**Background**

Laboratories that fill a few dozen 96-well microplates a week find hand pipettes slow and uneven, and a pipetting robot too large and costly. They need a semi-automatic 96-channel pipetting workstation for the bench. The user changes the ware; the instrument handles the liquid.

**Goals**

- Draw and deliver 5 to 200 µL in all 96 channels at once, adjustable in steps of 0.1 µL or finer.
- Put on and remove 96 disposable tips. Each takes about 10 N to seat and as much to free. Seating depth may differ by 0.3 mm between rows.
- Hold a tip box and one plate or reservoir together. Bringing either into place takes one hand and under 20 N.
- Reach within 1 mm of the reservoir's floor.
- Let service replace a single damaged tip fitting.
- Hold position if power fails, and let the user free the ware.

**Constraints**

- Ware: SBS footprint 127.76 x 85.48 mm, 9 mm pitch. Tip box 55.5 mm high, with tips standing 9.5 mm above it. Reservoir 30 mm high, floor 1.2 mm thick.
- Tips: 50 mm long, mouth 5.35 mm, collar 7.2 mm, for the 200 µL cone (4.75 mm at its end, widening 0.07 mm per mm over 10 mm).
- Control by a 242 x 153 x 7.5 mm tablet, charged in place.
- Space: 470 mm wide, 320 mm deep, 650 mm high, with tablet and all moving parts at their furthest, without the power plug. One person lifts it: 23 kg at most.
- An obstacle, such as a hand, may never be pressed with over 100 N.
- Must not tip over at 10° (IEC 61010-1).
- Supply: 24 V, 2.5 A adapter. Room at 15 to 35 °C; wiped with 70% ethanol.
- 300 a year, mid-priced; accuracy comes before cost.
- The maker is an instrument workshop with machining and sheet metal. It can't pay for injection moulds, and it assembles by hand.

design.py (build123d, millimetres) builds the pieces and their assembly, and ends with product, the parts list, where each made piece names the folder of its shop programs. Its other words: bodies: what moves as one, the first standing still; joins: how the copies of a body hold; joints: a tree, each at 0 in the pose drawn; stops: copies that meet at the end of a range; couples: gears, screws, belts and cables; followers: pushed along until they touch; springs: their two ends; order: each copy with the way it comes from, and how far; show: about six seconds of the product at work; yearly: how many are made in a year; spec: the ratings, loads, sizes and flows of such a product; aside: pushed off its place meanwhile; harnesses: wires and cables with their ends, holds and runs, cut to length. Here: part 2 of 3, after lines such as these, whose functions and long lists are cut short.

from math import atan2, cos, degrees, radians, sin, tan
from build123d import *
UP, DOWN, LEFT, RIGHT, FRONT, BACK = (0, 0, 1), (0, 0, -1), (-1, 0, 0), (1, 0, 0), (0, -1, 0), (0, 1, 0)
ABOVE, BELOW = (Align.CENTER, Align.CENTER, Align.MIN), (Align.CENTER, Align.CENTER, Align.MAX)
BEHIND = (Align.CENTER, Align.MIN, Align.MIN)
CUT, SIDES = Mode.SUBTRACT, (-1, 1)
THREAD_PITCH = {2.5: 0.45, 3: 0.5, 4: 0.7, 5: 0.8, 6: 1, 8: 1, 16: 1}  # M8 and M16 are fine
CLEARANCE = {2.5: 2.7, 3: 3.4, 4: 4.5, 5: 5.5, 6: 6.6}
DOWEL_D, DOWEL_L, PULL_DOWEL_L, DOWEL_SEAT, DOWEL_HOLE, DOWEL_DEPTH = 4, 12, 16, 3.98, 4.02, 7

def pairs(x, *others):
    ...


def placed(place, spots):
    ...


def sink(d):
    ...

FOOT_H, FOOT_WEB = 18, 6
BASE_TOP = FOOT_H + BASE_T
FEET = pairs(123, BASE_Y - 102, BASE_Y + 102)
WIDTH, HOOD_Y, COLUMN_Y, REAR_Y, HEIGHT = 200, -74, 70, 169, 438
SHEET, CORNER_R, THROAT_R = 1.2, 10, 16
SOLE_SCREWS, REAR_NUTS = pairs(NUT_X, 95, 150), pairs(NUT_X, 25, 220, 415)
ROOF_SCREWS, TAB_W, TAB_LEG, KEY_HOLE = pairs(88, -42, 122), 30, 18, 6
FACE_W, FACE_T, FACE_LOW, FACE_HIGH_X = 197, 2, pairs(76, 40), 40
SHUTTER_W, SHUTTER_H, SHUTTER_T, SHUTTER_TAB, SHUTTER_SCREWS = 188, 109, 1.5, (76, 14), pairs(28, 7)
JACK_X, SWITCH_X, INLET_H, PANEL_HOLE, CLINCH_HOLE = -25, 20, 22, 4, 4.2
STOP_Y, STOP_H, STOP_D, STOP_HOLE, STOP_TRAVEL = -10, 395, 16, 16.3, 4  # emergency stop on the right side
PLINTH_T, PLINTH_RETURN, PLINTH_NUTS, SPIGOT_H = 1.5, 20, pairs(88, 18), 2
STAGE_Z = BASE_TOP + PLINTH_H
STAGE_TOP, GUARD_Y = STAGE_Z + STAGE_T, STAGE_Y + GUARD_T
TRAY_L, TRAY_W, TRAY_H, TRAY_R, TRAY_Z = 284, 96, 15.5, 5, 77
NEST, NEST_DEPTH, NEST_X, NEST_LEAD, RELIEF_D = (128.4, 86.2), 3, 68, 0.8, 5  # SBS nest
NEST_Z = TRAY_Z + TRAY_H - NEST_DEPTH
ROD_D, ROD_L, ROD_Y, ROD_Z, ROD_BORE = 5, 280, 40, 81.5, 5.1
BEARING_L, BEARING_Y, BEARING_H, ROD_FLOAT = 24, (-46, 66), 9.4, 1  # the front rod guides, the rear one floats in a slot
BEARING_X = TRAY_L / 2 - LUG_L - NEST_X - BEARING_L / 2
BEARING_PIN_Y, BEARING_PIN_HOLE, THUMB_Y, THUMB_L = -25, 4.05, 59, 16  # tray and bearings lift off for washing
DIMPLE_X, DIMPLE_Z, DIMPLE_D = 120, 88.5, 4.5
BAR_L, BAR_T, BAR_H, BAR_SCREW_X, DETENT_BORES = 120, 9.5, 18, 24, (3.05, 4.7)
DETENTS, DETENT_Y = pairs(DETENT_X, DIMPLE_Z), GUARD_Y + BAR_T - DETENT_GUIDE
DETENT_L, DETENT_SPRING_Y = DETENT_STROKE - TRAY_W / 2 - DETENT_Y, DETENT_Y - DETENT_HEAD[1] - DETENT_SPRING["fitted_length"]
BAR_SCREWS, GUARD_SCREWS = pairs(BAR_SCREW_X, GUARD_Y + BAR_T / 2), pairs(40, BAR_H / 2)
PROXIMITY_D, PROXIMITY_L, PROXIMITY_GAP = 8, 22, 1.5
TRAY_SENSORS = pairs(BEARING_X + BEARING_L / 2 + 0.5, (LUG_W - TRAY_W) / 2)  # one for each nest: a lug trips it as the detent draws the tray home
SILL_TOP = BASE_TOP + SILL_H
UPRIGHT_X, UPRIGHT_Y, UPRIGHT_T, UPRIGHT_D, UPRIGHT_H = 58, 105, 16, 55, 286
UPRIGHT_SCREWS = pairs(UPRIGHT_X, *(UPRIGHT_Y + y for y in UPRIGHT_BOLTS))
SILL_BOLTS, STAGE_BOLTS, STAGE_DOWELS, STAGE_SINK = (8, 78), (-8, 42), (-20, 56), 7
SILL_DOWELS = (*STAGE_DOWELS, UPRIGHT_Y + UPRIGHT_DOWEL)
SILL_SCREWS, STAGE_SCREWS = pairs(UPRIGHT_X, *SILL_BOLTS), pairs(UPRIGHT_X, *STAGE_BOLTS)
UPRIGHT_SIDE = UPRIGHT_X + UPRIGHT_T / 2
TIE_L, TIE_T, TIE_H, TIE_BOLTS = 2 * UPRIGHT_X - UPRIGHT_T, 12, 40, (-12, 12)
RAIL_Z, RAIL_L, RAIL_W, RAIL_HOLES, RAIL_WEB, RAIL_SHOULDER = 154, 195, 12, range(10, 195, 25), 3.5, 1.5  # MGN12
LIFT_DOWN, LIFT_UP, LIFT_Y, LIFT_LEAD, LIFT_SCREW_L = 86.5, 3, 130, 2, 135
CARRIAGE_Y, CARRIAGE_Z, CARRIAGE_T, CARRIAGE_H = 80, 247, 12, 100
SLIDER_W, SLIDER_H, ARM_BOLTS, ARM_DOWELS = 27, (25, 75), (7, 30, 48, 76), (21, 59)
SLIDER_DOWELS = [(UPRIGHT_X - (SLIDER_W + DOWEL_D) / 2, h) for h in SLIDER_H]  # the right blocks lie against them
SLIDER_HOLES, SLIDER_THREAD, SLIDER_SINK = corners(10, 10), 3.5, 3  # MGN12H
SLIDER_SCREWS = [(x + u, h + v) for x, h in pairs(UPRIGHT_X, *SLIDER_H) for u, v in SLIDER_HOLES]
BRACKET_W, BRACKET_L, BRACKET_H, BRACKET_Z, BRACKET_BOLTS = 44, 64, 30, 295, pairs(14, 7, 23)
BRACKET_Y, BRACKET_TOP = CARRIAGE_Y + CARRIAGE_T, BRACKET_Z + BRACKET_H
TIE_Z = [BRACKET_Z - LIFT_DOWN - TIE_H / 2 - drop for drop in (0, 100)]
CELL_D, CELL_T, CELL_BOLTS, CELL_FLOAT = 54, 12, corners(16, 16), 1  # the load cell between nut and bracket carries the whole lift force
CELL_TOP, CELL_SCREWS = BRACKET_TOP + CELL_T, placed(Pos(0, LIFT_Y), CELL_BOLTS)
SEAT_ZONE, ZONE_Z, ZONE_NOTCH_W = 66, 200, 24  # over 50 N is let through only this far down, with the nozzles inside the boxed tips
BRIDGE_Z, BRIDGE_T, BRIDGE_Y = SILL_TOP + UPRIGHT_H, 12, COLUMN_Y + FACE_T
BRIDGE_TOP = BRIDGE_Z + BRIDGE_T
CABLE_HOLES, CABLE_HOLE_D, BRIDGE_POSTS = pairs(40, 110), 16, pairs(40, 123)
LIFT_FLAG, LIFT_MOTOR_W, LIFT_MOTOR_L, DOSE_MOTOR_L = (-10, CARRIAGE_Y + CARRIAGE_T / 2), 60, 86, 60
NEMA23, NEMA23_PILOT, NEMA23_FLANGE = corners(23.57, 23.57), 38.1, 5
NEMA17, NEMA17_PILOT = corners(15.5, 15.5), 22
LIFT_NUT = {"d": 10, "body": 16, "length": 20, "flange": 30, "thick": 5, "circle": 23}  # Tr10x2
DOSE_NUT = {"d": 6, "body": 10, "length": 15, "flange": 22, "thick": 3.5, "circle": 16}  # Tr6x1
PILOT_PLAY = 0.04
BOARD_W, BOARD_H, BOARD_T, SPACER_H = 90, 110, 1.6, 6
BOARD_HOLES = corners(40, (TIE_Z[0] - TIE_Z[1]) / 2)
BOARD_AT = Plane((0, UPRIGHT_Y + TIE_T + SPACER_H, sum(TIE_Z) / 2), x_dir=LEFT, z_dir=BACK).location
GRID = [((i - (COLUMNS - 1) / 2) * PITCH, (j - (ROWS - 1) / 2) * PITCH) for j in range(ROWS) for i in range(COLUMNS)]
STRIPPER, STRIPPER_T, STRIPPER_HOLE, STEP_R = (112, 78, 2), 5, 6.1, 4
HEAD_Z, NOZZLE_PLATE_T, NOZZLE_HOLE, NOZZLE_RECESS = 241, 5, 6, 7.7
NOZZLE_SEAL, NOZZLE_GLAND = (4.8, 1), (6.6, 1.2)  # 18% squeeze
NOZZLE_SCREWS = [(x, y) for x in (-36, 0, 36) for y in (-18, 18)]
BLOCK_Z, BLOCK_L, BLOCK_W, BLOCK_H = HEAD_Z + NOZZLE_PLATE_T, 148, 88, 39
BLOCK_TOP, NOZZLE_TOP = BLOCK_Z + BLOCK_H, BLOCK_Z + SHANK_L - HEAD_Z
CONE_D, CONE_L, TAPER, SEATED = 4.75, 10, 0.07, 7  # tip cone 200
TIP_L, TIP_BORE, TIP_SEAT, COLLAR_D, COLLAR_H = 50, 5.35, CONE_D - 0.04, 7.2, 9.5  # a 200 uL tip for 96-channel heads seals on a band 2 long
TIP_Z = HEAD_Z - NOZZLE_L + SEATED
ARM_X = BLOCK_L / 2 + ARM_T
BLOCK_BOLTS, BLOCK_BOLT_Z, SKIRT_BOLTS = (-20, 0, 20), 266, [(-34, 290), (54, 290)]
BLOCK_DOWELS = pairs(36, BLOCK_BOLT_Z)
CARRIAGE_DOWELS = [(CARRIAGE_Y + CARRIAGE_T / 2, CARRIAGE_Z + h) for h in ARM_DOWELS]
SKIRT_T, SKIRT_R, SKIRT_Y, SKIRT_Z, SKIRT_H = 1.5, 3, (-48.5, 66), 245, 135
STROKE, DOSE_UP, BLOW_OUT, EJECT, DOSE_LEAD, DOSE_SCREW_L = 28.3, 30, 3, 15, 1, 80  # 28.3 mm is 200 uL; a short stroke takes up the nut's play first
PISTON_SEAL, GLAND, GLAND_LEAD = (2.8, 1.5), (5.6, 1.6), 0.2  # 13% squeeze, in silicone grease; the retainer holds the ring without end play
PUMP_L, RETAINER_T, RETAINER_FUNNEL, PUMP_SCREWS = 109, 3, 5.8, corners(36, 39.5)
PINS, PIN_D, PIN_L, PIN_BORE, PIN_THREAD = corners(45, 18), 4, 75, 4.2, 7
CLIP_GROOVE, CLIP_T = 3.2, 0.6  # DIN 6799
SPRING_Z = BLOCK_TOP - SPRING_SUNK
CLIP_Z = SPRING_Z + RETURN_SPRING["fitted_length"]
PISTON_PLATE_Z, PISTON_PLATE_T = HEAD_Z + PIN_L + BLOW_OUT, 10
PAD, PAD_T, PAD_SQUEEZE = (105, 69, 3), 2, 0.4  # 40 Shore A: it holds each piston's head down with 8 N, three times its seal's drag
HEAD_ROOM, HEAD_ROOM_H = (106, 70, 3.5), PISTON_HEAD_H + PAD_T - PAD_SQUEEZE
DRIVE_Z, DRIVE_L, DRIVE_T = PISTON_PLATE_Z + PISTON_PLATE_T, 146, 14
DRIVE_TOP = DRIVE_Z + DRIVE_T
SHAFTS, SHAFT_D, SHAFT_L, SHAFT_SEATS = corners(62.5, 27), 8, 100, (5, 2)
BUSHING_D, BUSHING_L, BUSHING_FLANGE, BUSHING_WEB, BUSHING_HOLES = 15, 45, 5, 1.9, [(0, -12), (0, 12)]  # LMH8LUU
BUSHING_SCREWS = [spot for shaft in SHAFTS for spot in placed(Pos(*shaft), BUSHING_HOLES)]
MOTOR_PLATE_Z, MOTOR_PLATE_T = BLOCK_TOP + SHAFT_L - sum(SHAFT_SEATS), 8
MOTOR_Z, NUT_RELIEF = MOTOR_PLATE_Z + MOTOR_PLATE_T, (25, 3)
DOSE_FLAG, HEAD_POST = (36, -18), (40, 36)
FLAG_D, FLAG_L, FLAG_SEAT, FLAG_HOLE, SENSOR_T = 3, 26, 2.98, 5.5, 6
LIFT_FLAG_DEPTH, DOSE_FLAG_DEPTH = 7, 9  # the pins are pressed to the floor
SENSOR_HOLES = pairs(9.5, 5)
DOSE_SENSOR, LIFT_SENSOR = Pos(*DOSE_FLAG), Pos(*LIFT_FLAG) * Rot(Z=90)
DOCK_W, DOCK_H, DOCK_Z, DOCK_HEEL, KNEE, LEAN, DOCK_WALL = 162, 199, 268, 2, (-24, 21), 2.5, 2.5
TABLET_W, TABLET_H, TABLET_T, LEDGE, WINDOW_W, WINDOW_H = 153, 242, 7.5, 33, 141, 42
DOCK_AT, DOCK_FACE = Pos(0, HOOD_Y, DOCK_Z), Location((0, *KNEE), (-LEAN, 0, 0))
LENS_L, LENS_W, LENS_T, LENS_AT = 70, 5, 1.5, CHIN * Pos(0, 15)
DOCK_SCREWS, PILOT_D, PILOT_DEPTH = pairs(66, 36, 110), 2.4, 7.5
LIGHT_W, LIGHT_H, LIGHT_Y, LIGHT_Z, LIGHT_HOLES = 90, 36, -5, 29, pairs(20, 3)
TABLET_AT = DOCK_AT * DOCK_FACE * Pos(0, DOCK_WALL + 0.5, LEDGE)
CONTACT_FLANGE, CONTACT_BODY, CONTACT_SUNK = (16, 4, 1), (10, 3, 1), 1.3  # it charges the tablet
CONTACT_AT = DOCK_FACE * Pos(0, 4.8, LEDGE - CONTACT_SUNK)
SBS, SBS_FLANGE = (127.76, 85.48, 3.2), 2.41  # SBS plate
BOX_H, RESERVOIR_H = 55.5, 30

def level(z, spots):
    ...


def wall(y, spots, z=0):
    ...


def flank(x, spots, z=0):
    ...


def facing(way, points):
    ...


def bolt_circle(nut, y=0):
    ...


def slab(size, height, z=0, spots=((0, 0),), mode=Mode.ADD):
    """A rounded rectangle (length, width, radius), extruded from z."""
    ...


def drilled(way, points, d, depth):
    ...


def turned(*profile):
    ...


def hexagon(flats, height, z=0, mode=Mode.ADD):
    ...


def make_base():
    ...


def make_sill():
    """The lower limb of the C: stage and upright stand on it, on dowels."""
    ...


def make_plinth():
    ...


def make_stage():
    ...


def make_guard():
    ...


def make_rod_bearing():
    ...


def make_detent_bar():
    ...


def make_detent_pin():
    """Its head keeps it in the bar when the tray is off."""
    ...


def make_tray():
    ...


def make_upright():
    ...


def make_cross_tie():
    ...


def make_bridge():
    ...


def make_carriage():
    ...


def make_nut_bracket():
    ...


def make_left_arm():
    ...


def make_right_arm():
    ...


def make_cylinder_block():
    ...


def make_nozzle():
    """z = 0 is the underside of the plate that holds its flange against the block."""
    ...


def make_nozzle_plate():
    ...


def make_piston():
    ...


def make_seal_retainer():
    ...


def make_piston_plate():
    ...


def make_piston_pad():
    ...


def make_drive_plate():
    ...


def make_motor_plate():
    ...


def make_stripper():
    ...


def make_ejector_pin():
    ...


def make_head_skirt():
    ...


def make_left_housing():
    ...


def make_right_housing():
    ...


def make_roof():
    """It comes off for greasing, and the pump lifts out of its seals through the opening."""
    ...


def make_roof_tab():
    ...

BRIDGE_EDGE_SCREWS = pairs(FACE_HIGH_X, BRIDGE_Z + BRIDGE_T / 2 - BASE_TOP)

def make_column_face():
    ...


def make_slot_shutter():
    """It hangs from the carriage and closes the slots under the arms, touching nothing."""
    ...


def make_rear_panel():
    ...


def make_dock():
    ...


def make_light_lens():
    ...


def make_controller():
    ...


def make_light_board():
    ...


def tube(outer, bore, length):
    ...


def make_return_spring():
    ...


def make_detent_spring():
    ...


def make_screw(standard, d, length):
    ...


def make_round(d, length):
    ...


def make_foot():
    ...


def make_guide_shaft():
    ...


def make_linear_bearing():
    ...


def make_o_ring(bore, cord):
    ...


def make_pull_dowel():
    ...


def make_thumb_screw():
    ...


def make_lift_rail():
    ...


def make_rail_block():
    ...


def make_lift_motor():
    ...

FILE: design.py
def make_lift_spindle():
    with BuildPart() as spindle:
        add(make_round(LIFT_NUT["d"], LIFT_SCREW_L + LIFT_MOTOR_L))
        hexagon(4, -6, LIFT_SCREW_L + LIFT_MOTOR_L, CUT)
    return spindle.part


def make_dose_motor():
    with BuildPart() as motor:
        Box(42.3, 42.3, DOSE_MOTOR_L, align=ABOVE)
        chamfer(motor.edges().filter_by(Axis.Z), 4)
        Cylinder(NEMA17_PILOT / 2, 2, align=BELOW)
        drilled(DOWN, level(0, NEMA17), 3, 4.5)
        drilled(UP, [(0, 0, 30)], DOSE_NUT["d"] + 0.06, 32)
    return motor.part


def make_lead_nut(nut):
    with BuildPart() as body:
        Cylinder(nut["flange"] / 2, nut["thick"], align=ABOVE)
        Cylinder(nut["body"] / 2, nut["length"] - nut["thick"], align=BELOW)
        Hole(nut["d"] / 2)
        drilled(DOWN, level(0, bolt_circle(nut)), CLEARANCE[3], nut["thick"])
    return body.part


def make_clip():
    with BuildPart() as clip:
        add(tube(7, CLIP_GROOVE, CLIP_T))
        with Locations((2.5, 0)):
            Box(5, 2.7, 2, mode=CUT)
    return clip.part


def make_clinch_nut():
    with BuildPart() as nut:
        Cylinder(3.15, 1.5, align=ABOVE)
        Cylinder(CLINCH_HOLE / 2, 0.9, align=BELOW)
        Hole(1.5)
    return nut.part


def make_spacer(d, flats, height):
    with BuildPart() as spacer:
        hexagon(flats, height)
        Cylinder(d / 2, 6, align=BELOW)
        drilled(UP, [(0, 0, height)], d, 5)
    return spacer.part


def make_home_sensor():
    with BuildPart() as sensor:
        with Locations((0, 2)):
            Box(25.4, 7, SENSOR_T, align=BEHIND)
        with Locations((0, -3)):
            Box(13.4, 6, SENSOR_T, align=BEHIND)
            Box(6, 6, SENSOR_T, align=BEHIND, mode=CUT)
        drilled(DOWN, level(0, SENSOR_HOLES), 3.2, SENSOR_T)
    return sensor.part


def make_proximity_sensor():
    with BuildPart() as sensor:
        Cylinder(PROXIMITY_D / 2, PROXIMITY_L, align=BELOW)
    return sensor.part


def make_load_cell():
    """The hub carries the nut, the rim is screwed down, and the gauged web lies between."""
    bore, hub, rim = (LIFT_NUT["body"] + PILOT_PLAY) / 2, LIFT_NUT["flange"] / 2, 19
    with BuildPart() as cell:
        turned((bore, 1), (rim, 1), (rim, 0), (CELL_D / 2, 0), (CELL_D / 2, CELL_T - 1), (rim, CELL_T - 1), (rim, 6), (hub, 6), (hub, CELL_T), (bore, CELL_T))
        drilled(DOWN, level(0, CELL_BOLTS), 4, CELL_T)
        drilled(DOWN, level(0, bolt_circle(LIFT_NUT)), 3, CELL_T)
    return cell.part


def make_stop_switch():
    with BuildPart() as switch:
        turned((0, -20), (7, -20), (7, -9), (STOP_D / 2, -9), (STOP_D / 2, 0), (11, 0), (11, 6), (5, 6), (5, -4), (0, -4))
    return switch.part


def make_stop_button():
    with BuildPart() as button:
        turned((0, 0), (4.95, 0), (4.95, 11), (14.5, 11), (14.5, 19), (0, 19))
        fillet(button.edges().filter_by(GeomType.CIRCLE).sort_by(Axis.Z)[-1], 4)
    return button.part


def make_dock_contact():
    with BuildPart() as contact:
        slab(CONTACT_FLANGE, 1)
        slab(CONTACT_BODY, -6)
        with Locations(*pairs(2.5, 0)):
            Cylinder(0.75, CONTACT_SUNK, align=ABOVE)
    return contact.part


def make_jack():
    with BuildPart() as jack:
        turned((0, -13), (3.25, -13), (3.25, -8), (4, -8), (4, 0), (5, 0), (5, 2), (2.8, 2), (2.8, -9), (1, -9), (1, 1), (0, 1))
    return jack.part


def make_thin_nut(d, flats):
    with BuildPart() as nut:
        hexagon(flats, 4)
        Hole(d / 2)
    return nut.part


def make_power_switch():
    with BuildPart() as switch:
        Box(21, 15, 2, align=ABOVE)
        Box(19.2, 12.9, 11, align=BELOW)
        with Locations(*level(-11, pairs(3.5, 0))):
            Box(0.8, 4.8, 6, align=BELOW)
        with BuildSketch(Plane.XZ):
            Polygon((-9.6, -7), (9.6, -7), (10.1, -SHEET), (-10.1, -SHEET), align=None)
        extrude(amount=3, both=True)
        Box(17, 10.2, 8, mode=CUT)
    return switch.part


def make_rocker():
    with BuildPart() as rocker:
        with BuildSketch(Plane.XZ):
            Polygon((-7, -1), (7, -1), (7.5, 5), (0, 3.5), (-7.5, 5), align=None)
        extrude(amount=5.05, both=True)
    return rocker.part


def make_tie_mount():
    with BuildPart() as mount:
        slab((19, 19, 2), 1.5)
        Box(8, 5, 4.5, align=ABOVE)
        with Locations((0, 0, 1.5)):
            Box(4, 5, 1.5, align=ABOVE, mode=CUT)
    return mount.part


def make_tablet():
    with BuildPart() as tablet:
        with BuildSketch(Plane.XZ):
            RectangleRounded(TABLET_W, TABLET_H, 6, align=(Align.CENTER, Align.MIN))
        extrude(amount=-TABLET_T)
        fillet(tablet.edges().group_by(Axis.Y)[-1], 4.5)
        chamfer(tablet.edges().group_by(Axis.Y)[0], 0.5)
    return tablet.part


def make_tip():
    """z = 0 is the collar's top face."""
    with BuildPart() as tip:
        turned((TIP_BORE / 2, 0), (TIP_SEAT / 2, -SEATED), (1.6, -30), (0.25, -TIP_L), (0.5, -TIP_L), (2, -30),
               (2.75, -COLLAR_H), (3.3, -COLLAR_H), (COLLAR_D / 2, 0))
    return tip.part


def make_tip_box():
    with BuildPart() as box:
        slab(SBS, SBS_FLANGE)
        slab((120, 80, 4), BOX_H - 8)
        slab((117.5, 77.5, 3), BOX_H)
        slab((114.5, 75, 2), BOX_H - 3, mode=CUT)
        drilled(UP, level(BOX_H, GRID), 5.8, 3)  # tip hole 200
    return box.part


def make_reservoir():
    with BuildPart() as reservoir:
        slab(SBS, SBS_FLANGE)
        slab((120, 80, 3), RESERVOIR_H)
        slab((110, 72, 3), RESERVOIR_H, 1.2, mode=CUT)
    return reservoir.part


def both_flanks(x, spots, z=0):
    return facing(LEFT, flank(-x, spots, z)) + facing(RIGHT, flank(x, spots, z))


SCREWS = {  # standard, thread, length, places; those of frame, head and tray take medium threadlocker
    "Foot screw": ("ISO4762", 4, 12, facing(DOWN, level(FOOT_H - FOOT_WEB, FEET))),
    "Sill screw": ("ISO4762", 6, 16, facing(DOWN, level(FOOT_H + sink(6), SILL_SCREWS))),
    "Stage screw": ("ISO4762", 4, 45, facing(DOWN, level(FOOT_H + STAGE_SINK, STAGE_SCREWS))),
    "Guard screw": ("ISO4762", 4, 12, facing(BACK, wall(GUARD_Y + BAR_T - sink(4), GUARD_SCREWS, STAGE_TOP))),
    "Bar screw": ("ISO4762", 4, 20, facing(DOWN, level(SILL_TOP, BAR_SCREWS))),
    "Rod set screw": ("ISO4026", 3, 5, [at for side in SIDES for at in facing((0, side, 0), wall(side * (ROD_Y + ROD_D / 2 + 5), pairs(DIMPLE_X, ROD_Z)))]),
    "Upright screw": ("ISO4762", 6, 55, facing(DOWN, level(FOOT_H + sink(6), UPRIGHT_SCREWS))),
    "Tie screw": ("ISO4762", 4, 25, both_flanks(UPRIGHT_SIDE, [(UPRIGHT_Y + TIE_T / 2, z + h) for z in TIE_Z for h in TIE_BOLTS])),
    "Rail screw": ("ISO4762", 3, 10, facing(FRONT, wall(UPRIGHT_Y - RAIL_WEB, pairs(UPRIGHT_X, *RAIL_HOLES), RAIL_Z))),
    "Carriage screw": ("ISO4762", 3, 12, facing(FRONT, wall(CARRIAGE_Y + SLIDER_SINK, SLIDER_SCREWS, CARRIAGE_Z))),
    "Bracket screw": ("ISO4762", 5, 16, facing(FRONT, wall(CARRIAGE_Y + sink(5), BRACKET_BOLTS, BRACKET_Z))),
    "Lift nut screw": ("ISO4762", 3, 12, facing(UP, level(CELL_TOP + LIFT_NUT["thick"], bolt_circle(LIFT_NUT, LIFT_Y)))),
    "Load cell screw": ("ISO4762", 4, 35, facing(DOWN, level(BRACKET_Z + sink(4), CELL_SCREWS))),
    "Shutter screw": ("ISO7380", 3, 8, facing(FRONT, wall(CARRIAGE_Y - SHUTTER_T, SHUTTER_SCREWS, CARRIAGE_Z))),
    "Bridge screw": ("ISO4762", 6, 20, facing(UP, level(BRIDGE_TOP - sink(6), UPRIGHT_SCREWS))),
    "Lift motor screw": ("ISO4762", 5, 16, facing(UP, level(BRIDGE_TOP + NEMA23_FLANGE, placed(Pos(0, LIFT_Y), NEMA23)))),
    "Lift sensor screw": ("ISO7380", 3, 12, facing(UP, level(BRIDGE_TOP + SENSOR_T, placed(LIFT_SENSOR, SENSOR_HOLES)))),
    "Face screw": ("ISO7380", 3, 8, facing(BACK, wall(BRIDGE_Y, FACE_LOW + PLINTH_NUTS, BASE_TOP)) + facing(FRONT, wall(COLUMN_Y, BRIDGE_EDGE_SCREWS, BASE_TOP))),
    "Arm screw": ("ISO4762", 5, 16, both_flanks(ARM_X - sink(5), [(CARRIAGE_Y + CARRIAGE_T / 2, h) for h in ARM_BOLTS], CARRIAGE_Z)),
    "Block screw": ("ISO4762", 5, 16, both_flanks(ARM_X - sink(5), [(y, BLOCK_BOLT_Z) for y in BLOCK_BOLTS])),
    "Skirt screw": ("ISO7380", 3, 8, both_flanks(ARM_X + SKIRT_T, SKIRT_BOLTS)),
    "Retainer screw": ("ISO4762", 3, 10, facing(UP, level(BLOCK_TOP + RETAINER_T, PUMP_SCREWS))),
    "Nozzle plate screw": ("ISO4762", 2.5, 8, facing(DOWN, level(HEAD_Z + sink(2.5), NOZZLE_SCREWS))),
    "Stripper screw": ("ISO4762", 2.5, 8, facing(DOWN, level(HEAD_Z - STRIPPER_T + sink(2.5), PINS))),
    "Shaft screw": ("ISO4762", 4, 40, facing(DOWN, level(BLOCK_Z + sink(4), SHAFTS))),
    "Drive plate screw": ("ISO4762", 3, 16, facing(UP, level(DRIVE_TOP - sink(3), PUMP_SCREWS))),
    "Flange screw": ("ISO4762", 3, 8, facing(UP, level(DRIVE_TOP + BUSHING_WEB, BUSHING_SCREWS))),
    "Dose nut screw": ("ISO4762", 3, 10, facing(UP, level(DRIVE_TOP + DOSE_NUT["thick"], bolt_circle(DOSE_NUT)))),
    "Motor plate screw": ("ISO4762", 4, 16, facing(UP, level(MOTOR_Z, SHAFTS))),
    "Dose motor screw": ("ISO4762", 3, 8, facing(DOWN, level(MOTOR_PLATE_Z + sink(3), NEMA17))),
    "Dose sensor screw": ("ISO7380", 3, 12, facing(UP, level(MOTOR_Z + SENSOR_T, placed(DOSE_SENSOR, SENSOR_HOLES)))),
    "Controller screw": ("ISO4762", 3, 5, [BOARD_AT * Pos(x, y, BOARD_T) for x, y in BOARD_HOLES]),
    "Light board screw": ("TAPPING", 3, 8, facing(BACK, wall(HOOD_Y + LIGHT_Y + BOARD_T, LIGHT_HOLES, DOCK_Z + LIGHT_Z))),
    "Dock screw": ("TAPPING", 3, 8, facing(BACK, wall(HOOD_Y + SHEET, DOCK_SCREWS, DOCK_Z))),
    "Housing screw": ("ISO7380", 3, 8, facing(UP, level(BASE_TOP + SHEET, SOLE_SCREWS))),
    "Roof screw": ("ISO7380", 3, 8, facing(UP, level(BASE_TOP + HEIGHT, ROOF_SCREWS))),
    "Panel screw": ("ISO7380", 3, 8, facing(BACK, wall(REAR_Y + SHEET, REAR_NUTS + BRIDGE_EDGE_SCREWS, BASE_TOP))),
}
POSTS = level(MOTOR_Z, [HEAD_POST]) + level(BRIDGE_TOP, BRIDGE_POSTS)
DOWELS = [  # what each is pressed into, and the mouth of its seat
    *((f"Sill-{k + 1}", Pos(side * UPRIGHT_X, y, SILL_TOP)) for k, side in enumerate(SIDES) for y in SILL_DOWELS),
    *(("Stage-1", Pos(side * BEARING_X, BEARING_PIN_Y, STAGE_TOP)) for side in SIDES),
    *(("Carriage-1", at) for at in facing(BACK, wall(BRACKET_Y, SLIDER_DOWELS, CARRIAGE_Z))),
]
PULL_DOWELS = [(on, at) for on, spots in (("Cylinder block-1", BLOCK_DOWELS), ("Carriage-1", CARRIAGE_DOWELS)) for at in both_flanks(BLOCK_L / 2, spots)]
ROOF_Z, INSIDE_X = BASE_TOP + HEIGHT - SHEET, WIDTH / 2 - SHEET
MOUNTS = [  # what each tie mount sticks to; the wires run along its x
    ("Right housing-1", Plane((40, HOOD_Y + SHEET, 360), UP, BACK)),
    ("Right housing-1", Plane((INSIDE_X, -42, 400), BACK, LEFT)),
    ("Right housing-1", Plane((INSIDE_X, 50, 400), BACK, LEFT)),
    ("Right housing-1", Plane((INSIDE_X, 122, 325), DOWN, LEFT)),
    ("Right housing-1", Plane((INSIDE_X, 122, 185), DOWN, LEFT)),
    ("Upright-1", Plane((-TIE_L / 2, 130, 270), DOWN, RIGHT)),
    ("Upright-2", Plane((TIE_L / 2, 120, 270), DOWN, LEFT)),
    ("Base-1", Plane((0, 95, BASE_TOP), BACK, UP)),
    ("Base-1", Plane((0, 10, BASE_TOP), BACK, UP)),
    ("Upright-2", Plane((TIE_L / 2, 150, 235), DOWN, LEFT)),
    ("Nut bracket-1", Plane((-10, BRACKET_Y + BRACKET_L, 306), RIGHT, BACK)),
]
ZONE_AT = Location((0, BRACKET_Y + PROXIMITY_GAP, ZONE_Z), (90, 0, 0))
STOP_AT = Location((WIDTH / 2, STOP_Y, BASE_TOP + STOP_H), (0, 90, 0))
SWITCH_AT = Location((SWITCH_X, REAR_Y + SHEET, BASE_TOP + INLET_H), (-90, 0, 0))
JACK_AT = Location((JACK_X, REAR_Y + SHEET, BASE_TOP + INLET_H), (-90, 0, 0))
ROCK = 12


def screws(name):
    screw = make_screw(*SCREWS[name][:3])
    return [place * screw for place in SCREWS[name][3]]


def spread(piece, points, turn=(0, 0, 0)):
    return [Location(point, turn) * piece for point in points]


if __name__ == "__main__":
    assembly = Compound(children=[
        Pos(0, 0, FOOT_H) * make_base(),  # Base-1
        *spread(make_foot(), level(0, FEET)),  # Foot
        *spread(make_sill(), level(BASE_TOP, pairs(UPRIGHT_X, 0))),  # Sill
        *[at * Pos(0, 0, -DOWEL_DEPTH) * make_round(DOWEL_D, DOWEL_L) for _, at in DOWELS],  # Dowel
        Pos(0, 0, BASE_TOP) * make_plinth(),  # Plinth-1
        Pos(0, 0, STAGE_Z) * make_stage(),  # Stage-1
        Pos(0, 0, STAGE_Z) * make_guard(),  # Guard-1
        *spread(make_rod_bearing(), level(STAGE_TOP, pairs(BEARING_X, 0))),  # Rod bearing
        *spread(make_thumb_screw(), level(STAGE_TOP + BEARING_H, pairs(BEARING_X, THUMB_Y))),  # Thumb screw
        Pos(0, GUARD_Y, STAGE_TOP) * make_detent_bar(),  # Detent bar-1
        *spread(make_detent_spring(), wall(DETENT_SPRING_Y, DETENTS), (-90, 0, 0)),  # Detent spring
        *spread(make_detent_pin(), wall(DETENT_Y, DETENTS), (-90, 0, 0)),  # Detent pin
        *spread(make_proximity_sensor(), level(STAGE_TOP - 0.1, TRAY_SENSORS)),  # Tray sensor
        ZONE_AT * make_proximity_sensor(),  # Zone sensor-1
        *spread(make_thin_nut(PROXIMITY_D, 13), level(SILL_TOP, TRAY_SENSORS), (180, 0, 0)),  # Sensor nut
        *spread(make_thin_nut(PROXIMITY_D, 13), [(0, UPRIGHT_Y, ZONE_Z)], (90, 0, 0)),  # Sensor nut
        Pos(0, 0, TRAY_Z) * make_tray(),  # Tray-1
        *spread(make_round(ROD_D, ROD_L), flank(-ROD_L / 2, pairs(ROD_Y, ROD_Z)), (0, 90, 0)),  # Tray rod
        *spread(make_upright(), level(SILL_TOP, pairs(UPRIGHT_X, UPRIGHT_Y))),  # Upright
        *spread(make_cross_tie(), [(0, UPRIGHT_Y + TIE_T / 2, z) for z in TIE_Z]),  # Cross tie
        Pos(0, 0, BRIDGE_Z) * make_bridge(),  # Bridge-1
        *spread(make_lift_rail(), level(RAIL_Z, pairs(UPRIGHT_X, UPRIGHT_Y))),  # Lift rail
        *spread(make_rail_block(), wall(UPRIGHT_Y, pairs(UPRIGHT_X, *SLIDER_H), CARRIAGE_Z)),  # Rail block
        Pos(0, CARRIAGE_Y, CARRIAGE_Z) * make_carriage(),  # Carriage-1
        Pos(0, BRACKET_Y, BRACKET_Z) * make_nut_bracket(),  # Nut bracket-1
        Pos(0, LIFT_Y, BRACKET_TOP) * make_load_cell(),  # Load cell-1
        Pos(0, LIFT_Y, CELL_TOP) * make_lead_nut(LIFT_NUT),  # Lift nut-1
        Pos(0, LIFT_Y, BRIDGE_TOP) * make_lift_motor(),  # Lift motor-1
        Pos(0, LIFT_Y, BRIDGE_TOP - LIFT_SCREW_L) * make_lift_spindle(),  # Lift spindle-1
        Pos(-ARM_X, 0, CARRIAGE_Z) * make_left_arm(),  # Left arm-1
        Pos(ARM_X, 0, CARRIAGE_Z) * make_right_arm(),  # Right arm-1
        *[at * Pos(0, 0, -DOWEL_DEPTH) * make_pull_dowel() for _, at in PULL_DOWELS],  # Pull dowel
        Pos(0, 0, SKIRT_Z) * make_head_skirt(),  # Head skirt-1
        Pos(0, 0, BLOCK_Z) * make_cylinder_block(),  # Cylinder block-1
        *spread(make_nozzle(), level(HEAD_Z, GRID)),  # Nozzle
        *spread(make_o_ring(*NOZZLE_SEAL), level(BLOCK_Z + NOZZLE_GLAND[1] / 2, GRID)),  # Nozzle seal
        Pos(0, 0, HEAD_Z) * make_nozzle_plate(),  # Nozzle plate-1
        *spread(make_o_ring(*PISTON_SEAL), level(BLOCK_TOP - GLAND[1] / 2, GRID)),  # Piston seal
        Pos(0, 0, BLOCK_TOP) * make_seal_retainer(),  # Seal retainer-1
        Pos(0, 0, HEAD_Z - STRIPPER_T) * make_stripper(),  # Stripper-1
        *spread(make_ejector_pin(), level(HEAD_Z, PINS)),  # Ejector pin
        *spread(make_return_spring(), level(SPRING_Z, PINS)),  # Return spring
        *spread(make_clip(), level(CLIP_Z, PINS)),  # Clip
        *spread(make_guide_shaft(), level(BLOCK_TOP - SHAFT_SEATS[0], SHAFTS)),  # Guide shaft
        *spread(make_piston(), level(DRIVE_Z - HEAD_ROOM_H, GRID)),  # Piston
        Pos(0, 0, PISTON_PLATE_Z) * make_piston_plate(),  # Piston plate-1
        Pos(0, 0, DRIVE_Z - PAD_T) * make_piston_pad(),  # Piston pad-1
        Pos(0, 0, DRIVE_Z) * make_drive_plate(),  # Drive plate-1
        *spread(make_linear_bearing(), level(DRIVE_TOP, SHAFTS)),  # Linear bearing
        Pos(0, 0, DRIVE_TOP) * make_lead_nut(DOSE_NUT),  # Dose nut-1
        Pos(0, 0, MOTOR_PLATE_Z) * make_motor_plate(),  # Motor plate-1
        Pos(0, 0, MOTOR_Z) * make_dose_motor(),  # Dose motor-1
        Pos(0, 0, MOTOR_Z - DOSE_SCREW_L) * make_round(DOSE_NUT["d"], DOSE_SCREW_L + 30),  # Dose spindle-1
        Pos(0, 0, BRIDGE_TOP) * LIFT_SENSOR * make_home_sensor(),  # Home sensor-1
        Pos(0, 0, MOTOR_Z) * DOSE_SENSOR * make_home_sensor(),  # Home sensor-2
        *spread(make_round(FLAG_D, FLAG_L), [(*LIFT_FLAG, CARRIAGE_Z + CARRIAGE_H - LIFT_FLAG_DEPTH), (*DOSE_FLAG, DRIVE_TOP - DOSE_FLAG_DEPTH)]),  # Flag pin
        *spread(make_spacer(4, 7, 20), POSTS),  # Cable post
        *[BOARD_AT * Pos(x, y, -SPACER_H) * make_spacer(3, 5.5, SPACER_H) for x, y in BOARD_HOLES],  # Board spacer
        BOARD_AT * make_controller(),  # Controller-1
        Location((0, BRIDGE_Y, BASE_TOP), (90, 0, 0)) * make_column_face(),  # Column face-1
        Location((0, CARRIAGE_Y, CARRIAGE_Z), (90, 0, 0)) * make_slot_shutter(),  # Slot shutter-1
        Pos(0, 0, BASE_TOP) * make_left_housing(),  # Left housing-1
        Pos(0, 0, BASE_TOP) * make_right_housing(),  # Right housing-1
        Pos(0, 0, ROOF_Z) * make_roof(),  # Roof-1
        *[Location((x, y, ROOF_Z), (0, 0, 180 * (x < 0))) * make_roof_tab() for x, y in ROOF_SCREWS],  # Roof tab
        *spread(make_clinch_nut(), level(ROOF_Z - SHEET, ROOF_SCREWS), (180, 0, 0)),  # Clinch nut
        *spread(make_clinch_nut(), wall(COLUMN_Y - PLINTH_T, PLINTH_NUTS, BASE_TOP), (90, 0, 0)),  # Clinch nut
        *spread(make_clinch_nut(), wall(REAR_Y - SHEET, REAR_NUTS, BASE_TOP), (90, 0, 0)),  # Clinch nut
        *[face.location * make_tie_mount() for _, face in MOUNTS],  # Tie mount
        Location((0, REAR_Y + SHEET, BASE_TOP), (90, 0, 0)) * make_rear_panel(),  # Rear panel-1
        JACK_AT * make_jack(),  # Power jack-1
        JACK_AT * Pos(0, 0, -SHEET - 4) * make_thin_nut(8, 13),  # Jack nut-1
        SWITCH_AT * make_power_switch(),  # Power switch-1
        SWITCH_AT * Rot(Y=ROCK) * make_rocker(),  # Rocker-1
        STOP_AT * make_stop_switch(),  # Stop switch-1
        STOP_AT * make_stop_button(),  # Stop button-1
        STOP_AT * Pos(0, 0, -SHEET - 4) * make_thin_nut(STOP_D, 19),  # Stop nut-1
        DOCK_AT * make_dock(),  # Dock-1
        DOCK_AT * CONTACT_AT * make_dock_contact(),  # Dock contact-1
        DOCK_AT * LENS_AT * Pos(0, 0, -LENS_T) * make_light_lens(),  # Light lens-1
        DOCK_AT * Location((0, LIGHT_Y + BOARD_T, LIGHT_Z), (90, 0, 0)) * make_light_board(),  # Light board-1
        TABLET_AT * make_tablet(),  # Tablet-1
        *spread(make_tip(), level(TIP_Z, GRID)),  # Tip
        Pos(-NEST_X, 0, NEST_Z) * make_tip_box(),  # Tip box-1
        Pos(NEST_X, 0, NEST_Z) * make_reservoir(),  # Reservoir-1
        *screws("Foot screw"),  # Foot screw
        *screws("Stage screw"),  # Stage screw
        *screws("Sill screw"),  # Sill screw
        *screws("Guard screw"),  # Guard screw
        *screws("Bar screw"),  # Bar screw
        *screws("Rod set screw"),  # Rod set screw
        *screws("Upright screw"),  # Upright screw
        *screws("Tie screw"),  # Tie screw
        *screws("Rail screw"),  # Rail screw
        *screws("Carriage screw"),  # Carriage screw
        *screws("Bracket screw"),  # Bracket screw
        *screws("Lift nut screw"),  # Lift nut screw
        *screws("Load cell screw"),  # Load cell screw
        *screws("Shutter screw"),  # Shutter screw
        *screws("Bridge screw"),  # Bridge screw
        *screws("Lift motor screw"),  # Lift motor screw
        *screws("Lift sensor screw"),  # Lift sensor screw
        *screws("Face screw"),  # Face screw
        *screws("Arm screw"),  # Arm screw
        *screws("Block screw"),  # Block screw
        *screws("Skirt screw"),  # Skirt screw
        *screws("Retainer screw"),  # Retainer screw
        *screws("Nozzle plate screw"),  # Nozzle plate screw
        *screws("Stripper screw"),  # Stripper screw
        *screws("Shaft screw"),  # Shaft screw
        *screws("Drive plate screw"),  # Drive plate screw
        *screws("Flange screw"),  # Flange screw
        *screws("Dose nut screw"),  # Dose nut screw
        *screws("Motor plate screw"),  # Motor plate screw
        *screws("Dose motor screw"),  # Dose motor screw
        *screws("Dose sensor screw"),  # Dose sensor screw
        *screws("Controller screw"),  # Controller screw
        *screws("Light board screw"),  # Light board screw
        *screws("Dock screw"),  # Dock screw
        *screws("Housing screw"),  # Housing screw
        *screws("Roof screw"),  # Roof screw
        *screws("Panel screw"),  # Panel screw
    ])


def every(*names):
    return [f"{name}-{n + 1}" for name in names for n in range(len(SCREWS[name][3]) if name in SCREWS else COUNT.get(name, 1))]


def put(copies, way=UP, travel=60):
    return {"put": every(copies) if isinstance(copies, str) else copies, "from": way, "travel": travel}


def drive(name):
    """A step for each way that these screws come from."""
    ways = {}
    for copy, place in zip(every(name), SCREWS[name][3]):
        ways.setdefault(tuple(round(v) for v in Plane(place).z_dir), []).append(copy)
    return [put(copies, way, SCREWS[name][2] + 15) for way, copies in ways.items()]


def press(name, dowels, into):
    """A step for each dowel that goes into this copy."""
    return [put([f"{name}-{k + 1}"], tuple(round(v) for v in Plane(at).z_dir), 20) for k, (on, at) in enumerate(dowels) if on == into]


def group(name, first, steps, way=UP, travel=60):
    return [{"group": name, "steps": [{"put": first}, *steps]}, put(["@" + name], way, travel)]


def made(material, finish, *names):
    return {name: {"folder": name.lower().replace(" ", "_"), "material": material, "finish": finish} for name in names}


def bought(name, material, finish, grams, *threads, **more):
    return {"bought": name, "material": material, "finish": finish, "grams": grams, "threads": list(threads), **more}


def thread(d, start, way, length, male=False, pitch=None):
    return {"male": male, "d": d, "pitch": pitch or THREAD_PITCH[d], "from": start, "to": Vector(start) + Vector(way) * length}


def joint(name, kind, on, moves, at, axis, travel, **more):
    return {"name": name, "type": kind, "on": on, "moves": moves, "at": at, "axis": axis, "range": travel, **more}


def act(name, joint, grip, at, by, *curve):
    return {"act": name, "joint": joint, "from": curve[0][0], "to": curve[-1][0], "grip": grip, "at": at, "hold": "Base-1", "by": by, "curve": curve, "source": "worked"}


SEATING = 10 * len(GRID)  # newtons
EJECTING = 500  # newtons: 16 tight tips, 96 seals and the return springs
COUNT = {**dict.fromkeys(("Nozzle", "Nozzle seal", "Piston", "Piston seal", "Tip"), len(GRID)),
         **dict.fromkeys(("Foot", "Rail block", "Ejector pin", "Return spring", "Clip", "Guide shaft", "Linear bearing", "Board spacer", "Roof tab"), 4),
         **dict.fromkeys(("Sill", "Rod bearing", "Thumb screw", "Detent spring", "Detent pin", "Tray rod", "Tray sensor", "Upright", "Cross tie", "Lift rail"), 2),
         "Clinch nut": len(ROOF_SCREWS + PLINTH_NUTS + REAR_NUTS), "Tie mount": len(MOUNTS), "Dowel": len(DOWELS), "Pull dowel": len(PULL_DOWELS)}
HALVES = every("Left housing", "Right housing")
CLINCHED = dict(zip(every("Clinch nut"), every("Roof tab") + ["Plinth-1"] * len(PLINTH_NUTS) + [HALVES[x > 0] for x, _ in REAR_NUTS]))
LIFT_UNIT = "linear stepper motor NEMA 24, 2.8 A, 2.8 Nm, with thrust bearing, Tr10x2 lead screw and hex socket"
DOSE_UNIT = "linear stepper motor NEMA 17, 2 A, 0.8 Nm, with thrust bearing and Tr6x1 lead screw"
STOP_UNIT = "latching emergency stop switch 16 mm, mushroom 29, one break contact, 10 N"
PROXIMITY = bought("inductive sensor M8 x 22, flush, 2 mm on all metals, 10 to 30 V, NPN open collector, IP67, with leads", "stainless steel 303", "stainless steel", 8,
                   thread(PROXIMITY_D, (0, 0, 0), DOWN, PROXIMITY_L, True))
GUIDE_UNIT = "linear guide MGN12, 195 long, with two H blocks"
SWITCH_UNIT = "snap-in rocker switch 21 x 15, 6 A, 4 N"
LIFT_TURN, DOSE_TURN = -360 / LIFT_LEAD, -360 / DOSE_LEAD  # degrees for a millimetre up, right-hand screws
TAPERS = list(zip(every("Tip"), every("Nozzle")))
UNDER_BLOCKS = [copy for copy, place in zip(every("Rail screw"), SCREWS["Rail screw"][3]) if place.position.Z > CARRIAGE_Z]
TABLET_WAY = (0, sin(radians(LEAN)), cos(radians(LEAN)))


def hold(post, at, along=UP):
    return {"tie": post, "at": at, "along": along}


def mounted(number):
    face = MOUNTS[number - 1][1]
    return hold(f"Tie mount-{number}", face.origin + face.z_dir * 6.5, face.x_dir)


def leads(copy, at, out, row):
    return {"on": copy, "by": "lead", "at": at, "out": out, "row": row}


def socket(reference):
    return {"board": "Controller-1", "ref": reference}


def wires(nets, colours, size, amps, start, end, first=1):
    return [[net, f"{start}.{first + k}", f"{end}.{k + 1}", f"{size} {colour}", amps] for k, (net, colour) in enumerate(zip(nets, colours.split()))]


def motor_wires(axis, size, amps):
    return wires([f"{axis}_{end}" for end in ("B1", "B2", "A1", "A2")], "black green red blue", size, amps, "board", "motor")


def sensor_wires(net, plug, sensor="sensor", first=1, supply="+5V"):
    return wires([supply, net, "GND"], "brown white grey", "AWG26 flex", 0.02, plug, sensor, first)


INLET_Z, CELL_LEAD = BASE_TOP + INLET_H, Vector(-1, 1).normalized()
HARNESSES = [
    {"name": "Head", "after": "Controller screw-1",
     "ends": {"board": socket("J3"), "motor": leads("Dose motor-1", (21.2, 8, MOTOR_Z + 6), RIGHT, BACK),
              "sensor": leads("Home sensor-2", (DOSE_FLAG[0], DOSE_FLAG[1] + 9, MOTOR_Z + 3), BACK, RIGHT)},
     "holds": {"head": hold("Cable post-1", (HEAD_POST[0] - 7, HEAD_POST[1], MOTOR_Z + 16)),
               "bridge": hold("Cable post-3", (BRIDGE_POSTS[1][0], BRIDGE_POSTS[1][1] - 8, BRIDGE_TOP + 9), DOWN),
               "upright": mounted(7)},
     "runs": [["motor", 41, [33, 24, 391], "head"], ["sensor", 55, [33, 24, 390], "head"],
              {"via": ["head", 170, [36, 76, 445], "bridge"], "cover": "braid"}, ["bridge", 105, "upright", 110, [38, 146, 200], "board"]],
     "wires": motor_wires("DOSE", "AWG24 flex", 2) + sensor_wires("DOSE_HOME", "board", first=5)},

    {"name": "Lift", "after": "Controller screw-1",
     "ends": {"board": socket("J2"), "home": socket("J4"), "motor": leads("Lift motor-1", (-LIFT_MOTOR_W / 2, LIFT_Y, BRIDGE_TOP + 66), LEFT, BACK),
              "sensor": leads("Home sensor-1", (LIFT_FLAG[0] - 9, LIFT_FLAG[1], BRIDGE_TOP + 3), LEFT, BACK)},
     "holds": {"bridge": hold("Cable post-2", (BRIDGE_POSTS[0][0], BRIDGE_POSTS[0][1] - 8, BRIDGE_TOP + 9), DOWN),
               "upright": mounted(6)},
     "runs": [["motor", 70, [-44, 120, 410], "bridge"], ["sensor", 65, [-37, 100, 386], "bridge"], ["bridge", 110, "upright", 110, [-36, 150, 200], "board"],
              ["upright", 145, [-42, 150, 195], "home"]],
     "wires": motor_wires("LIFT", "AWG22", 2.8) + sensor_wires("LIFT_HOME", "home")},
    {"name": "Tray", "after": "Stage screw-1",
     "ends": {"board": {**socket("J5"), "after": "Controller screw-1"},
              **{name: leads(copy, (*at, STAGE_TOP - PROXIMITY_L), DOWN, RIGHT) for name, copy, at in zip(("box", "ware"), every("Tray sensor"), TRAY_SENSORS)}},
     "holds": {"plinth": mounted(9), "base": mounted(8)},
     "runs": [["box", 85, [-30, -25, 37], "plinth"], ["ware", 85, [30, -25, 37], "plinth"], ["plinth", 90, "base", 110, [22, 150, 65], "board"]],
     "wires": sensor_wires("AT_BOX", "board", "box", 1, "+12V") + sensor_wires("AT_WARE", "board", "ware", 4, "+12V")},
    {"name": "Zone", "after": "Controller screw-1",
     "ends": {"board": socket("J9"), "sensor": leads("Zone sensor-1", (ZONE_AT * Pos(0, 0, -PROXIMITY_L)).position, BACK, RIGHT)},
     "runs": [["sensor", 60, [0, 148, 190], "board"]],
     "wires": sensor_wires("ZONE", "board", supply="+12V")},
    {"name": "Force", "after": "Controller screw-1",
     "ends": {"board": socket("J8"), "sensor": leads("Load cell-1", CELL_LEAD * CELL_D / 2 + (0, LIFT_Y, BRACKET_TOP + 6), CELL_LEAD, UP)},
     "holds": {"bracket": mounted(11), "upright": mounted(10)},
     "runs": [["sensor", 50, [-28, 160, 318], "bracket", 110, [30, 160, 290], "upright", 115, [42, 160, 170], "board"]],
     "wires": sensor_wires("FORCE", "board")},
    {"name": "Dock", "after": "Light board screw-1",
     "ends": {"light": {"board": "Light board-1", "ref": "J2"},
              "contact": leads("Dock contact-1", (DOCK_AT * CONTACT_AT * Pos(-CONTACT_BODY[0] / 2, 0, -4.5)).position, LEFT, BACK)},
     "runs": [["contact", 30, "light"]],
     "wires": wires(["CHARGE", "GND"], "red black", "AWG24", 1.2, "light", "contact")},
    {"name": "Light", "after": "Dock screw-1",  # tied to the housing alone: one plug parts it from the frame
     "ends": {"board": {**socket("J6"), "after": "Housing screw-1"}, "light": {"board": "Light board-1", "ref": "J1"},
              "stop": {"on": "Stop switch-1", "by": "solder", "at": (STOP_AT * Pos(0, 0, -20)).position, "out": LEFT, "row": UP, "pitch": 6}},
     "holds": {"front": mounted(1), "hood": mounted(2), "side": mounted(3), "high": mounted(4), "low": mounted(5)},
     "runs": [{"via": ["light", 85, [15, -57, 320], "front", 90, [65, -62, 398], "hood", 95, [86, 4, 398], "side", 130, [90, 105, 380], "high", 145, [86, 122, 255], "low",
                       150, [80, 155, 130], [UPRIGHT_X, 164.5, 120], "board"], "cover": "braid"}, ["stop", 80, [70, 10, 415], "side"]],
     "wires": wires(["+5V", "GND"], "red black", "AWG24", 1.3, "board", "light") + wires(["STOP", "GND"], "orange grey", "AWG26", 0.01, "board", "stop", 6)
              + [[net, f"board.{pin}", f"light.{pin}", f"AWG26 {colour}", 0.01]
                 for pin, net, colour in ((3, "TO_RADIO", "white"), (4, "FROM_RADIO", "yellow"), (5, "LAMP", "blue"))]},
    {"name": "Power", "after": "Housing screw-1",
     "ends": {"board": socket("J1"), "jack": {"on": "Power jack-1", "by": "solder", "at": (JACK_X, REAR_Y + SHEET - 13, INLET_Z), "out": FRONT, "row": RIGHT, "pitch": 4},
              "switch": {"on": "Power switch-1", "by": "spade 4.8", "at": (SWITCH_X, REAR_Y + SHEET - 14, INLET_Z), "out": FRONT, "row": RIGHT, "pitch": 7}},
     "holds": {"fork": {"at": (-5, 128, 70), "along": UP}},
     "runs": [["jack", 48, "fork"], ["switch", 44, "fork"], ["fork", 72, [-18, 158, 90], "board"]],
     "wires": [["INLET", "jack.1", "switch.1", "AWG20 red", 2.5], ["VIN", "switch.2", "board.1", "AWG20 red", 2.5], ["GND", "jack.2", "board.2", "AWG20 black", 2.5]]},
]

product = {
    "name": "96-channel pipetting workstation",
    "yearly": 300,
    "pieces": {
        **made("aluminium 6061-T6", "aluminium", "Base", "Sill", "Stage", "Guard", "Detent bar", "Tray", "Upright", "Cross tie", "Bridge", "Carriage", "Nut bracket",
               "Left arm", "Right arm", "Cylinder block", "Nozzle plate", "Seal retainer", "Stripper", "Piston plate", "Drive plate", "Motor plate"),
        **made("aluminium 5052-H32", "aluminium", "Plinth", "Column face"),
        **made("aluminium 5052-H32", "#8c8c8e paint", "Head skirt"),
        **made("aluminium 5052-H32", "black paint", "Slot shutter"),
        **made("steel DC01", "white paint", "Left housing", "Right housing", "Roof", "Roof tab", "Rear panel"),
        **made("stainless steel 303", "stainless steel", "Nozzle", "Ejector pin"),
        **made("stainless steel 304", "stainless steel", "Piston", "Return spring", "Detent spring"),
        **made("acetal (POM)", "black plastic", "Rod bearing"),
        **made("PEEK", "#b8a88c plastic", "Detent pin"),
        **made("silicone", "#b5533c plastic", "Piston pad"),
        **made("cast polyurethane", "#48484a plastic", "Dock"),
        **made("PET", "#1e9cf0 plastic", "Light lens"),
        **made("FR4", "green plastic", "Controller", "Light board"),
        **{name: {"bought": f"{standard} {'' if standard == 'TAPPING' else 'M'}{d}x{length}"} for name, (standard, d, length, _) in SCREWS.items()},
        "Clip": {"bought": "DIN6799 3.2"}, "Flag pin": {"bought": "ISO2338 3x26"}, "Dowel": {"bought": "ISO2338 4x12", "material": "stainless steel 303"},
        "Piston seal": {"bought": "ORING 2.8x1.5", "material": "rubber FKM"}, "Nozzle seal": {"bought": "ORING 4.8x1", "material": "rubber FKM"},
        "Clinch nut": {"bought": "CLINCH M3"}, "Sensor nut": {"bought": "ISO4035 M8x1"},
        "Pull dowel": bought("extractable dowel pin DIN 7979, 4 x 16", "bearing steel 100Cr6", "steel", 1.4),
        "Thumb screw": bought("knurled thumb screw DIN 464, M4 x 16", "stainless steel 303", "stainless steel", 9, thread(4, (0, 0, 0), DOWN, THUMB_L, True)),
        "Power jack": {"bought": "JACK 5.5x2.1"}, "Jack nut": {"bought": "ISO4035 M8x1"},
        "Foot": bought("tapered rubber foot 29 x 18 with steel washer", "rubber", "black rubber", 12),
        "Tray rod": bought("hardened ground stainless shaft 5 x 280", "stainless steel 420", "chrome", 43),
        "Guide shaft": bought("hardened ground shaft 8 x 100, both ends tapped M4", "bearing steel 100Cr6", "chrome", 37,
                              thread(4, (0, 0, 0), UP, 12), thread(4, (0, 0, SHAFT_L), DOWN, 12)),
        "Linear bearing": bought("flanged linear ball bearing LMH8LUU", "bearing steel 100Cr6", "steel", 41),
        "Lift rail": bought(GUIDE_UNIT, "stainless steel 440C", "steel", 127),
        "Rail block": bought(GUIDE_UNIT, "stainless steel 440C", "steel", 54, *(thread(3, at, BACK, SLIDER_THREAD) for at in wall(-13, SLIDER_HOLES))),
        "Lift motor": bought(LIFT_UNIT, "steel", "black paint", 1300),
        "Lift spindle": bought(LIFT_UNIT, "stainless steel 303", "stainless steel", 120, thread(LIFT_NUT["d"], (0, 0, 0), UP, LIFT_SCREW_L - 5, True, LIFT_LEAD)),
        "Lift nut": bought("flanged lead nut Tr10x2, greased", "bronze CuSn12", "brass", 40, thread(LIFT_NUT["d"], (0, 0, LIFT_NUT["thick"]), DOWN, LIFT_NUT["length"], pitch=LIFT_LEAD)),
        "Dose motor": bought(DOSE_UNIT, "steel", "black paint", 500, *(thread(3, at, UP, 4.5) for at in level(0, NEMA17))),
        "Dose spindle": bought(DOSE_UNIT, "stainless steel 303", "stainless steel", 22, thread(DOSE_NUT["d"], (0, 0, 0), UP, DOSE_SCREW_L - 5, True, DOSE_LEAD)),
        "Dose nut": bought("flanged lead nut Tr6x1, greased", "bronze CuSn12", "brass", 15, thread(DOSE_NUT["d"], (0, 0, DOSE_NUT["thick"]), DOWN, DOSE_NUT["length"], pitch=DOSE_LEAD)),
        "Home sensor": bought("slotted optical sensor 5 to 24 V, NPN, with leads", "PBT-GF30", "black plastic", 3),
        "Tray sensor": PROXIMITY, "Zone sensor": PROXIMITY,
        "Load cell": bought("through-hole pancake load cell +-2 kN, compensated to 0.2 N/K, amplified, 5 V, output 10 to 90% of supply, rising in tension, with leads",
                            "stainless steel 17-4PH", "steel", 150, *(thread(4, at, UP, CELL_T - 1) for at in level(0, CELL_BOLTS)),
                            *(thread(3, at, DOWN, CELL_T - 1) for at in level(CELL_T, bolt_circle(LIFT_NUT)))),
        "Stop switch": bought(STOP_UNIT, "PA6", "yellow plastic", 9, thread(STOP_D, (0, 0, 0), DOWN, 9, True)),
        "Stop button": bought(STOP_UNIT, "PA6", "red plastic", 5),
        "Stop nut": bought("panel nut M16 x 1", "brass C360", "chrome", 3, thread(STOP_D, (0, 0, 0), UP, 4)),
        "Dock contact": bought("pogo pin connector, 2 poles, 2 A, with leads", "PBT-GF30", "black plastic", 1),
        "Cable post": bought("hex spacer M4 x 20, male-female", "PA6", "white plastic", 1, thread(4, (0, 0, 0), DOWN, 6, True)),
        "Board spacer": bought("hex spacer M3 x 6, male-female", "brass C360", "brass", 1.5, thread(3, (0, 0, 0), DOWN, 6, True), thread(3, (0, 0, SPACER_H), DOWN, 5)),
        "Tie mount": bought("adhesive cable tie mount 19 x 19", "PA6", "white plastic", 1),
        "Power switch": bought(SWITCH_UNIT, "PA6", "black plastic", 4),
        "Rocker": bought(SWITCH_UNIT, "PA6", "black plastic", 1),
        "Tablet": bought("10 inch tablet with Bluetooth, its own battery and charging pads in its lower edge", "glass", "#2c2c2e plastic", 470),
        "Tip": bought("pipette tip 200 uL", "PP medical", "#8fcfe6 plastic", 0.3, prop=True),
        "Tip box": bought("tip box 96 x 200 uL, SBS footprint", "PP", "black plastic", 70, prop=True),
        "Reservoir": bought("reagent reservoir 200 mL, SBS footprint", "PP medical", "clear", 55, prop=True),
    },
    "bodies": {
        "frame": ["Base-1"],
        "tray": every("Tray", "Tray rod", "Rod set screw"),
        "left detent": ["Detent pin-1"], "right detent": ["Detent pin-2"],
        "lift spindle": ["Lift spindle-1"], "dose spindle": ["Dose spindle-1"],
        "head": every("Carriage", "Rail block", "Carriage screw", "Nut bracket", "Bracket screw", "Lift nut", "Lift nut screw", "Left arm", "Right arm", "Arm screw",
                      "Block screw", "Head skirt", "Skirt screw", "Cylinder block", "Nozzle", "Piston seal", "Seal retainer", "Retainer screw",
                      "Guide shaft", "Shaft screw", "Motor plate", "Motor plate screw", "Dose motor", "Dose motor screw", "Dose sensor screw", "Pull dowel",
                      "Load cell", "Load cell screw", "Slot shutter", "Shutter screw", "Nozzle seal", "Nozzle plate", "Nozzle plate screw")
                + ["Home sensor-2", "Flag pin-1", "Cable post-1", "Dowel-9", "Dowel-10", "Tie mount-11"],
        "pistons": every("Drive plate", "Piston plate", "Piston", "Piston pad", "Drive plate screw", "Linear bearing", "Flange screw", "Dose nut", "Dose nut screw") + ["Flag pin-2"],
        "stripper": every("Stripper", "Stripper screw", "Ejector pin", "Clip"), "stop button": ["Stop button-1"],
        "tips": every("Tip"), "tip box": ["Tip box-1"], "reservoir": ["Reservoir-1"], "tablet": ["Tablet-1"], "rocker": ["Rocker-1"],
    },
    "joins": [
        *([copy, on, "press"] for copy, on in CLINCHED.items()),
        *([copy, on, "press"] for copy, (on, _) in zip(every("Dowel", "Pull dowel"), DOWELS + PULL_DOWELS)),
        *([copy, on, "glue"] for copy, (on, _) in zip(every("Tie mount"), MOUNTS)),
        ["Flag pin-1", "Carriage-1", "press"], ["Flag pin-2", "Drive plate-1", "press"],
        ["Light lens-1", "Dock-1", "glue"], ["Dock contact-1", "Dock-1", "glue"], ["Power switch-1", "Rear panel-1", "snap"],
        [*HALVES, "weld"], *([copy, HALVES[x > 0], "weld"] for copy, (x, _) in zip(every("Roof tab"), ROOF_SCREWS)),  # two spots a tab
    ],
